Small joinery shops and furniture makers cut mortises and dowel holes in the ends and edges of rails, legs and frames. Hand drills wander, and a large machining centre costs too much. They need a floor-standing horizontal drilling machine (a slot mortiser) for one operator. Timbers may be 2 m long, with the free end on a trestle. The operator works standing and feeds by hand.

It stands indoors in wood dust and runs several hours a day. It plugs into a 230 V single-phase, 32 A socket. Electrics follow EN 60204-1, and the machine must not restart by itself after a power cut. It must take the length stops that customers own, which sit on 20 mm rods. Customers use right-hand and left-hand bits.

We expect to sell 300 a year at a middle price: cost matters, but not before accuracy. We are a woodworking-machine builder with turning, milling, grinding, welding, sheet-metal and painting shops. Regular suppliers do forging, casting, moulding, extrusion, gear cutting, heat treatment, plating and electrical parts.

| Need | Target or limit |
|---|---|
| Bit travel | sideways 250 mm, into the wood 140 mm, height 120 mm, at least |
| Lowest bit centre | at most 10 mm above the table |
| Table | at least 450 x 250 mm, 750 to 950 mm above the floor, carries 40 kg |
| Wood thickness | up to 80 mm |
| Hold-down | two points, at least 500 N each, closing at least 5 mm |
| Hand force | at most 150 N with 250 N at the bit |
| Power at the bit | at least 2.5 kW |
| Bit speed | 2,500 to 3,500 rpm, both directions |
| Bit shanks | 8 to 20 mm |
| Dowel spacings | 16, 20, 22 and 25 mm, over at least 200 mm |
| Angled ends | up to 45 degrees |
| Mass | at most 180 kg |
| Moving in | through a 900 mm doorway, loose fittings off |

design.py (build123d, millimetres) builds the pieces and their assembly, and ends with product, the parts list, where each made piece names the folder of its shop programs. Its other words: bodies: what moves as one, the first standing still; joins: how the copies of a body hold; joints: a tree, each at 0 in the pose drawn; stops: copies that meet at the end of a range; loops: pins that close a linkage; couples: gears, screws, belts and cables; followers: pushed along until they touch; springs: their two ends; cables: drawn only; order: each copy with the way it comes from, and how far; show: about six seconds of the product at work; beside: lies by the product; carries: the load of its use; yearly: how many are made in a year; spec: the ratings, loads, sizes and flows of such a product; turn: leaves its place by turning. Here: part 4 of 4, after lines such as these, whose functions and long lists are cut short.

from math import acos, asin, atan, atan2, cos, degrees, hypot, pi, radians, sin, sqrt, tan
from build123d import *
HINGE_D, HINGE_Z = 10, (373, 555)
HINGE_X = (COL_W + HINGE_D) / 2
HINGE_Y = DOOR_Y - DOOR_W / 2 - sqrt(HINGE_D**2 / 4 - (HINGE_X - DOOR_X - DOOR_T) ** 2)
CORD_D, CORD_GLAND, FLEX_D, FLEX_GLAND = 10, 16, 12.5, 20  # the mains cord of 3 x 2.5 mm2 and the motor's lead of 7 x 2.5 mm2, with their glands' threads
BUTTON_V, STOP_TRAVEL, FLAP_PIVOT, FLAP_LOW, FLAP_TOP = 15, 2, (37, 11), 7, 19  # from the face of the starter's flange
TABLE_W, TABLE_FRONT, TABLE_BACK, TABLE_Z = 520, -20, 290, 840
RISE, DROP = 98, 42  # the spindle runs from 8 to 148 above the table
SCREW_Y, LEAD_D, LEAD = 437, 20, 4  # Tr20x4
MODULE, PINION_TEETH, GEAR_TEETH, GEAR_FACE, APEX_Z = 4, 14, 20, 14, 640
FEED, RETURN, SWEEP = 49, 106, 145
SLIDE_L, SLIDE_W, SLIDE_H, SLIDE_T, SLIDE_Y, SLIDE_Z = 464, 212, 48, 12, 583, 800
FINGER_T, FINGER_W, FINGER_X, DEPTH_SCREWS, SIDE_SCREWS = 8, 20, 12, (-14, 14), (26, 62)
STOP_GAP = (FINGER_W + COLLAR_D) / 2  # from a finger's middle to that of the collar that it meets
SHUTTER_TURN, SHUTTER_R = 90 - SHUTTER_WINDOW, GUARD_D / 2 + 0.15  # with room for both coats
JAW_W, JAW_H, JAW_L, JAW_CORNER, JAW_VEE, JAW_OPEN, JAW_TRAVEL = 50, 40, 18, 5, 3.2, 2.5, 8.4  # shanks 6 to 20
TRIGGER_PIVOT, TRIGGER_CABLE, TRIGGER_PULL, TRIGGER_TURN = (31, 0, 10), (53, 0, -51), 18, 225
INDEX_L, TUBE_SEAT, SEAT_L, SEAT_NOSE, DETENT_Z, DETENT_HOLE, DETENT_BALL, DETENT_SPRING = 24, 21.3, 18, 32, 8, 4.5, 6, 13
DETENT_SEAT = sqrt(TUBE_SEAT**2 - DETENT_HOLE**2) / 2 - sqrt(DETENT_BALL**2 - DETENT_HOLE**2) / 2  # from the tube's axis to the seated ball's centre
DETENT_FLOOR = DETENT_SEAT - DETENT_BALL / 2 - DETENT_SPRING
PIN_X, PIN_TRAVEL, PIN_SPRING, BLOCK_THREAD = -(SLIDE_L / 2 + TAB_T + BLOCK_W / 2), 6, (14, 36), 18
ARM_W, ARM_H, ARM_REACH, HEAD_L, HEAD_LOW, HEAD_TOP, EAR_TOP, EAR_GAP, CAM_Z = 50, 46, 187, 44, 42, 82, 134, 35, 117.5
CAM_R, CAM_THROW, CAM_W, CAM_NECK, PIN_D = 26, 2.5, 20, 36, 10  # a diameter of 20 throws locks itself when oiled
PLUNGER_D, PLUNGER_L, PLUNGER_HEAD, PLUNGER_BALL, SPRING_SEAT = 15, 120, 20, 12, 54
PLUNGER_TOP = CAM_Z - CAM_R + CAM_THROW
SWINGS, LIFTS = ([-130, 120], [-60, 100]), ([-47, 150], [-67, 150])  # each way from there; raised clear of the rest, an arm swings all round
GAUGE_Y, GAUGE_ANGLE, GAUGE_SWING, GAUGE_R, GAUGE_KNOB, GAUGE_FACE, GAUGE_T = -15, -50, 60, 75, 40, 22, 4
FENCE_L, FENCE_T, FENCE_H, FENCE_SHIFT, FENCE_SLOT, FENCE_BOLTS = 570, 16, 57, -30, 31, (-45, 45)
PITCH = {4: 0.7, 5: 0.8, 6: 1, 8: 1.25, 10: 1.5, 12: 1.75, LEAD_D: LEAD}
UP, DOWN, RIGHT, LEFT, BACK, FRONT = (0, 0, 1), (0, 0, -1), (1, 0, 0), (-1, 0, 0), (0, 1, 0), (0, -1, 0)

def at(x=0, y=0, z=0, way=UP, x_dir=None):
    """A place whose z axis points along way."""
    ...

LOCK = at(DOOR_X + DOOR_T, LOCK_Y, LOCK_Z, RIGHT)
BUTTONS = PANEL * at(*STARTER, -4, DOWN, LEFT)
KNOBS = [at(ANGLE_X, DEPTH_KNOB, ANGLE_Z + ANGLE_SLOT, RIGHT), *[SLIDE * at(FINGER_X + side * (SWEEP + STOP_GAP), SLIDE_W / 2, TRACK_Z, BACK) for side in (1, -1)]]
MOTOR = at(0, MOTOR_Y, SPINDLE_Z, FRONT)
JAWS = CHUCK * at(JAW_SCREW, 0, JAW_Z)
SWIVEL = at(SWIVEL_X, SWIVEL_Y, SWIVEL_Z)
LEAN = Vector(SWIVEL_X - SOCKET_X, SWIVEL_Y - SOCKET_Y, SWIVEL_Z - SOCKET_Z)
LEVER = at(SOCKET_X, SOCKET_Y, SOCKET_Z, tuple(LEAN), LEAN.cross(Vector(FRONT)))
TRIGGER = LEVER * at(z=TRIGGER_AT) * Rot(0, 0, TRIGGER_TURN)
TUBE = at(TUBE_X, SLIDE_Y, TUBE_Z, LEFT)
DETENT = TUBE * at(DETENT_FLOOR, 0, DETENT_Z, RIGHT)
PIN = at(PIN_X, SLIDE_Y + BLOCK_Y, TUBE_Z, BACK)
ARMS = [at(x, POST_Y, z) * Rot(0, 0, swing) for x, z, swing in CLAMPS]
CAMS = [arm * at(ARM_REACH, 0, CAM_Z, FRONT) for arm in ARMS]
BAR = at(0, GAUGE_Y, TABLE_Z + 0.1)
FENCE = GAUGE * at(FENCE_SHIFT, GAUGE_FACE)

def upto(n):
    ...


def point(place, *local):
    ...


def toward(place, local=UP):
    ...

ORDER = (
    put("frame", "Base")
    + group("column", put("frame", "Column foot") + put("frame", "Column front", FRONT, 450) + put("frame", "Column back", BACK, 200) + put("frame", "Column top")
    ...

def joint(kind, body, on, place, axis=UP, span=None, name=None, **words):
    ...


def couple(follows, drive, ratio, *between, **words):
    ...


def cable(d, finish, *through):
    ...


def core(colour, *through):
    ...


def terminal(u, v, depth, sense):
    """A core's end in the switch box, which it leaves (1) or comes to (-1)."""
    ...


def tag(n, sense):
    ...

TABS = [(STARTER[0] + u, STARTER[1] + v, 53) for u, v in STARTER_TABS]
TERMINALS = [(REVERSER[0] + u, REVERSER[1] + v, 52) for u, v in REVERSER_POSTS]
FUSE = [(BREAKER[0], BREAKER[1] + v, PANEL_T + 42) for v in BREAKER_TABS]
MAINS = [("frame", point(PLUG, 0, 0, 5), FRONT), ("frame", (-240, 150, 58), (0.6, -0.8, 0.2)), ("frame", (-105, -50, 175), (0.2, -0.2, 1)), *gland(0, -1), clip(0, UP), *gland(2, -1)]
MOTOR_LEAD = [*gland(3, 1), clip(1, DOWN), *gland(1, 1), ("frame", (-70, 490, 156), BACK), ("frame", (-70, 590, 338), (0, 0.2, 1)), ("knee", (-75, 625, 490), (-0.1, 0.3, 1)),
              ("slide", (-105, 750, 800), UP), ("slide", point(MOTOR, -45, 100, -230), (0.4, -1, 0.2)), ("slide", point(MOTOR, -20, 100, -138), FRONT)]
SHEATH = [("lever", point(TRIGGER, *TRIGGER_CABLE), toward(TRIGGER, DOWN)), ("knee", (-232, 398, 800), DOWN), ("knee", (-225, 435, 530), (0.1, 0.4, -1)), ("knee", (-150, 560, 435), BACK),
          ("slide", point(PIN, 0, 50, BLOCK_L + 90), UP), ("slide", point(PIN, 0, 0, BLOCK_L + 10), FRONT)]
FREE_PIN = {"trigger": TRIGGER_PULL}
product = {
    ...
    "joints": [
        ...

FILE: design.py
        *[joint("slide", f"side stop {n}", "slide", KNOBS[n], (side, 0, 0), [-SWEEP, SLIDE_L / 2 - 5 - side * FINGER_X - SWEEP - STOP_GAP], holds_by=[f"Stop collar-{n + 1}", "Motor slide-1"])
          for n, side in ((1, 1), (2, -1))],
        joint("hinge", "spindle", "slide", MOTOR),
        joint("hinge", "shutter", "slide", MOTOR, UP, [0, SHUTTER_TURN], holds_by=["Shutter screw-1", "Shutter-1"]),
        # No stop ends the jaws' opening; the range ends at the largest shank, 20 mm
        joint("hinge", "jaw screw", "spindle", JAWS, FRONT, [-JAW_OPEN * 360 / PITCH[12], (JAW_TRAVEL - JAW_OPEN) * 360 / PITCH[12]]),

        *[joint("slide", f"{hand} jaw", "spindle", JAWS, way, [-JAW_OPEN, JAW_TRAVEL - JAW_OPEN]) for hand, way in (("right", BACK), ("left", FRONT))],
        joint("ball", "lever", "knee", LEVER, UP, {"tilt": [-38, 38], "lean": [-38, 38], "turn": [-20, 20]}, holds_by="hand"),  # only its cable limits the turn
        joint("slide", "swivel", "lever", LEVER * at(z=LEAN.length), UP, [-2, 70]),  # free along the lever, as far as the slides take it
        joint("hinge", "trigger", "lever", TRIGGER * Pos(TRIGGER_PIVOT), FRONT, [0, TRIGGER_PULL]),
        joint("slide", "pin", "slide", PIN, UP, [0, PIN_TRAVEL]),
        joint("hinge", "index tube", "carriage", TUBE, after=FREE_PIN, holds_by=["Tube cap-1", "Index tube-1"]),
        joint("slide", "detent", "carriage", DETENT * at(z=DETENT_SEAT - DETENT_FLOOR), DOWN, [0, 1]),
        joint("hinge", "stop flap", "frame", BUTTONS * Pos(0, *FLAP_PIVOT), LEFT, [-5, 110], holds_by=["Stop flap-1", "Starter-1"]),
        joint("slide", "stop button", "frame", BUTTONS * Pos(0, BUTTON_V, 0), DOWN, [0, STOP_TRAVEL]),
        joint("hinge", "door", "frame", at(HINGE_X, HINGE_Y, HINGE_Z[0]), DOWN, [0, 180], after={"lock": 90}, lifts_off=True),
        joint("hinge", "lock", "door", LOCK, UP, [0, 90]),
        *[entry for n, (arm, cam) in enumerate(zip(ARMS, CAMS), 1) for entry in (
            joint("turn-slide", f"arm {n}", "frame", arm, UP, {"slide": LIFTS[n - 1], "turn": SWINGS[n - 1]}, comes_out=True, holds_by=[f"Arm knob-{n}", f"Post-{n}"]),
            joint("hinge", f"cam {n}", f"arm {n}", cam, UP, [-49, 203], holds_by=[f"Cam-{n}", f"Plunger-{n}"]),
            joint("slide", f"plunger {n}", f"arm {n}", arm * Pos(ARM_REACH, 0, HEAD_LOW), DOWN, [0, 2 * CAM_THROW]))],
        joint("slide", "gauge", "frame", BAR, FRONT, [GAUGE_Y + GAUGE_FACE + FENCE_T - TABLE_BACK, 135], comes_out=True, holds_by="hand", after={"protractor": -GAUGE_ANGLE, "arm 1.slide": 30}),
        joint("hinge", "protractor", "gauge", BAR, UP, [-GAUGE_SWING - GAUGE_ANGLE, GAUGE_SWING - GAUGE_ANGLE], holds_by=["Gauge washer-1", "Protractor-1"]),
        joint("slide", "fence", "protractor", FENCE * Pos(0, 0, FENCE_SLOT), RIGHT, [side * (FENCE_L / 2 - FENCE_BOLTS[1] - 5.8) - FENCE_SHIFT for side in (-1, 1)],
              after={"protractor": -GAUGE_ANGLE}, holds_by=["Fence bolt-1", "Fence-1"]),
    ],
    "stops": [{"joint": name, "at": value, "between": [a, b]} for name, value, a, b in (
        ("height", -DROP, "Saddle-1", "Lead nut-1"), ("height", RISE, "End disc-1", "Lead nut-1"),
        ("depth", FEED, "Depth finger-1", "Stop collar-1"), ("depth", -RETURN, "Roller frame-1", "Rear stop-1"),
        ("side", SWEEP, "Side finger-1", "Stop collar-3"), ("side", -SWEEP, "Side finger-1", "Stop collar-2"),
        ("pin", 0, "Index pin-1", "Pin block-1"), ("pin", PIN_TRAVEL, "Index pin-1", "Cable stop-1"))],
    "loops": [{"between": ["swivel", "slide"], "type": "ball", "at": point(SWIVEL, 0, 0, 0), "axis": list(UP)}],
    "couples": [
        couple("lead screw", "handwheel", PINION_TEETH / GEAR_TEETH, "Bevel gear-1", "Bevel pinion-1"),
        couple("height", "lead screw", LEAD / 360, "Lead nut-1", "Lead screw-1"),
        couple("right jaw", "jaw screw", PITCH[12] / 360, "Right jaw-1", "Jaw screw-1"),
        couple("left jaw", "jaw screw", PITCH[12] / 360, "Left jaw-1", "Jaw screw-1", left=True),
        {"follows": "pin", "drive": "trigger", "ratio": PIN_TRAVEL / TRIGGER_PULL, "cable": True},
        *[{"follows": f"roller {n}", "drive": "depth", "between": [f"Roller-{n}", f"Depth rail-{2 if n < 3 else 1}"], "friction": True} for n in upto(4)],
        *[{"follows": f"roller {n}", "drive": "side", "between": [f"Roller-{n}", f"Side rail-{1 + n % 2}"], "friction": True} for n in range(5, 9)],
    ],
    "followers": [{"joint": name, "between": [a, b], "toward": -1} for name, a, b in (
        *[(f"plunger {n}", f"Plunger-{n}", f"Cam-{n}") for n in upto(2)], ("detent", "Detent ball-1", "Index tube-1"), ("stop button", "Stop button-1", "Stop flap-1"))],
    "springs": [{"copy": "Index spring-1", "from": ["pin", point(PIN, 0, 0, PIN_SPRING[0])], "to": ["slide", point(PIN, 0, 0, PIN_SPRING[1])]},
                {"copy": "Detent spring-1", "from": ["carriage", point(DETENT, 0, 0, 0)], "to": ["detent", point(DETENT, 0, 0, DETENT_SPRING)]},
                *[{"copy": f"Clamp spring-{n}", "from": [f"arm {n}", point(arm, ARM_REACH, 0, SPRING_SEAT)], "to": [f"plunger {n}", point(arm, ARM_REACH, 0, PLUNGER_TOP - PLUNGER_HEAD)]}
                  for n, arm in enumerate(ARMS, 1)]],
    # Between their glands and ends, the cords and the Bowden cable hang free: the points on the knee only give their curve
    "cables": [
        cable(3.5, "black rubber", *SHEATH),
        cable(1.5, "steel", ("trigger", point(TRIGGER, TRIGGER_CABLE[0], 0, -6), toward(TRIGGER, DOWN)), *SHEATH, ("pin", point(PIN, 0, 0, PIN_SPRING[1] - PIN_TRAVEL), FRONT)),
        cable(CORD_D, "black rubber", *MAINS), cable(FLEX_D, "black rubber", *MOTOR_LEAD),
        core("brown", *MAINS, terminal(*FUSE[0], -1)), core("brown", terminal(*FUSE[1], 1), terminal(*TABS[0], -1)), core("blue", *MAINS, terminal(*TABS[1], -1)),
        core("green", *MAINS, tag(0, -1)), core("green", tag(1, 1), *MOTOR_LEAD), core("green", tag(2, 1), tag(3, -1)),
        *[core(colour, terminal(*TABS[a], 1), terminal(*TERMINALS[b], -1)) for colour, a, b in (("brown", 2, 0), ("blue", 3, 3))],
        *[core(colour, terminal(*TERMINALS[n], 1), *MOTOR_LEAD) for colour, n in (("brown", 1), ("blue", 4), ("black", 2), ("grey", 5))],
        # The starter's coil returns through the motor's cut-out, so a hot motor drops it and nothing restarts by itself
        *[core(colour, terminal(*TABS[n], 1), *MOTOR_LEAD) for colour, n in (("white", 4), ("orange", 3))],
    ],
    "order": ORDER,
    "show": [
        {"move": {"arm 1.turn": -75, "arm 2.turn": 85, "handwheel": 720, "trigger": TRIGGER_PULL}, "seconds": 1.2},
        {"move": {"cam 1": 180, "cam 2": 180, "spindle": 720, "side": -60, "depth": 0}, "seconds": 1},
        {"move": {"spindle": 1800, "side": -60, "depth": 45}, "seconds": 0.9},
        {"move": {"spindle": 3240, "side": 90, "depth": 45}, "seconds": 1.3},
        {"move": {"spindle": 4320, "side": 0, "depth": -50}, "seconds": 1},
        {"move": {"cam 1": 0, "cam 2": 0, "side": 0, "depth": 0}, "seconds": 0.7},
        {"move": {"trigger": 0, "side": 0, "depth": 0}, "seconds": 0.3},
    ],
    "carries": [{"on": ["Table-1"], "newtons": 500}],
    "beside": ["Plug-1"],
    "spec": {"volts": 230, "watts": 3000, "grams": 160000,
             "work": [{"drive": "handwheel", "by": "hand", "out": "height", "travel": RISE + DROP},
                      {"drive": "cam 1", "by": "hand", "out": "plunger 1", "travel": 2 * CAM_THROW, "newtons": 600},
                      {"drive": "trigger", "by": "hand", "out": "pin", "travel": PIN_TRAVEL}]},
}
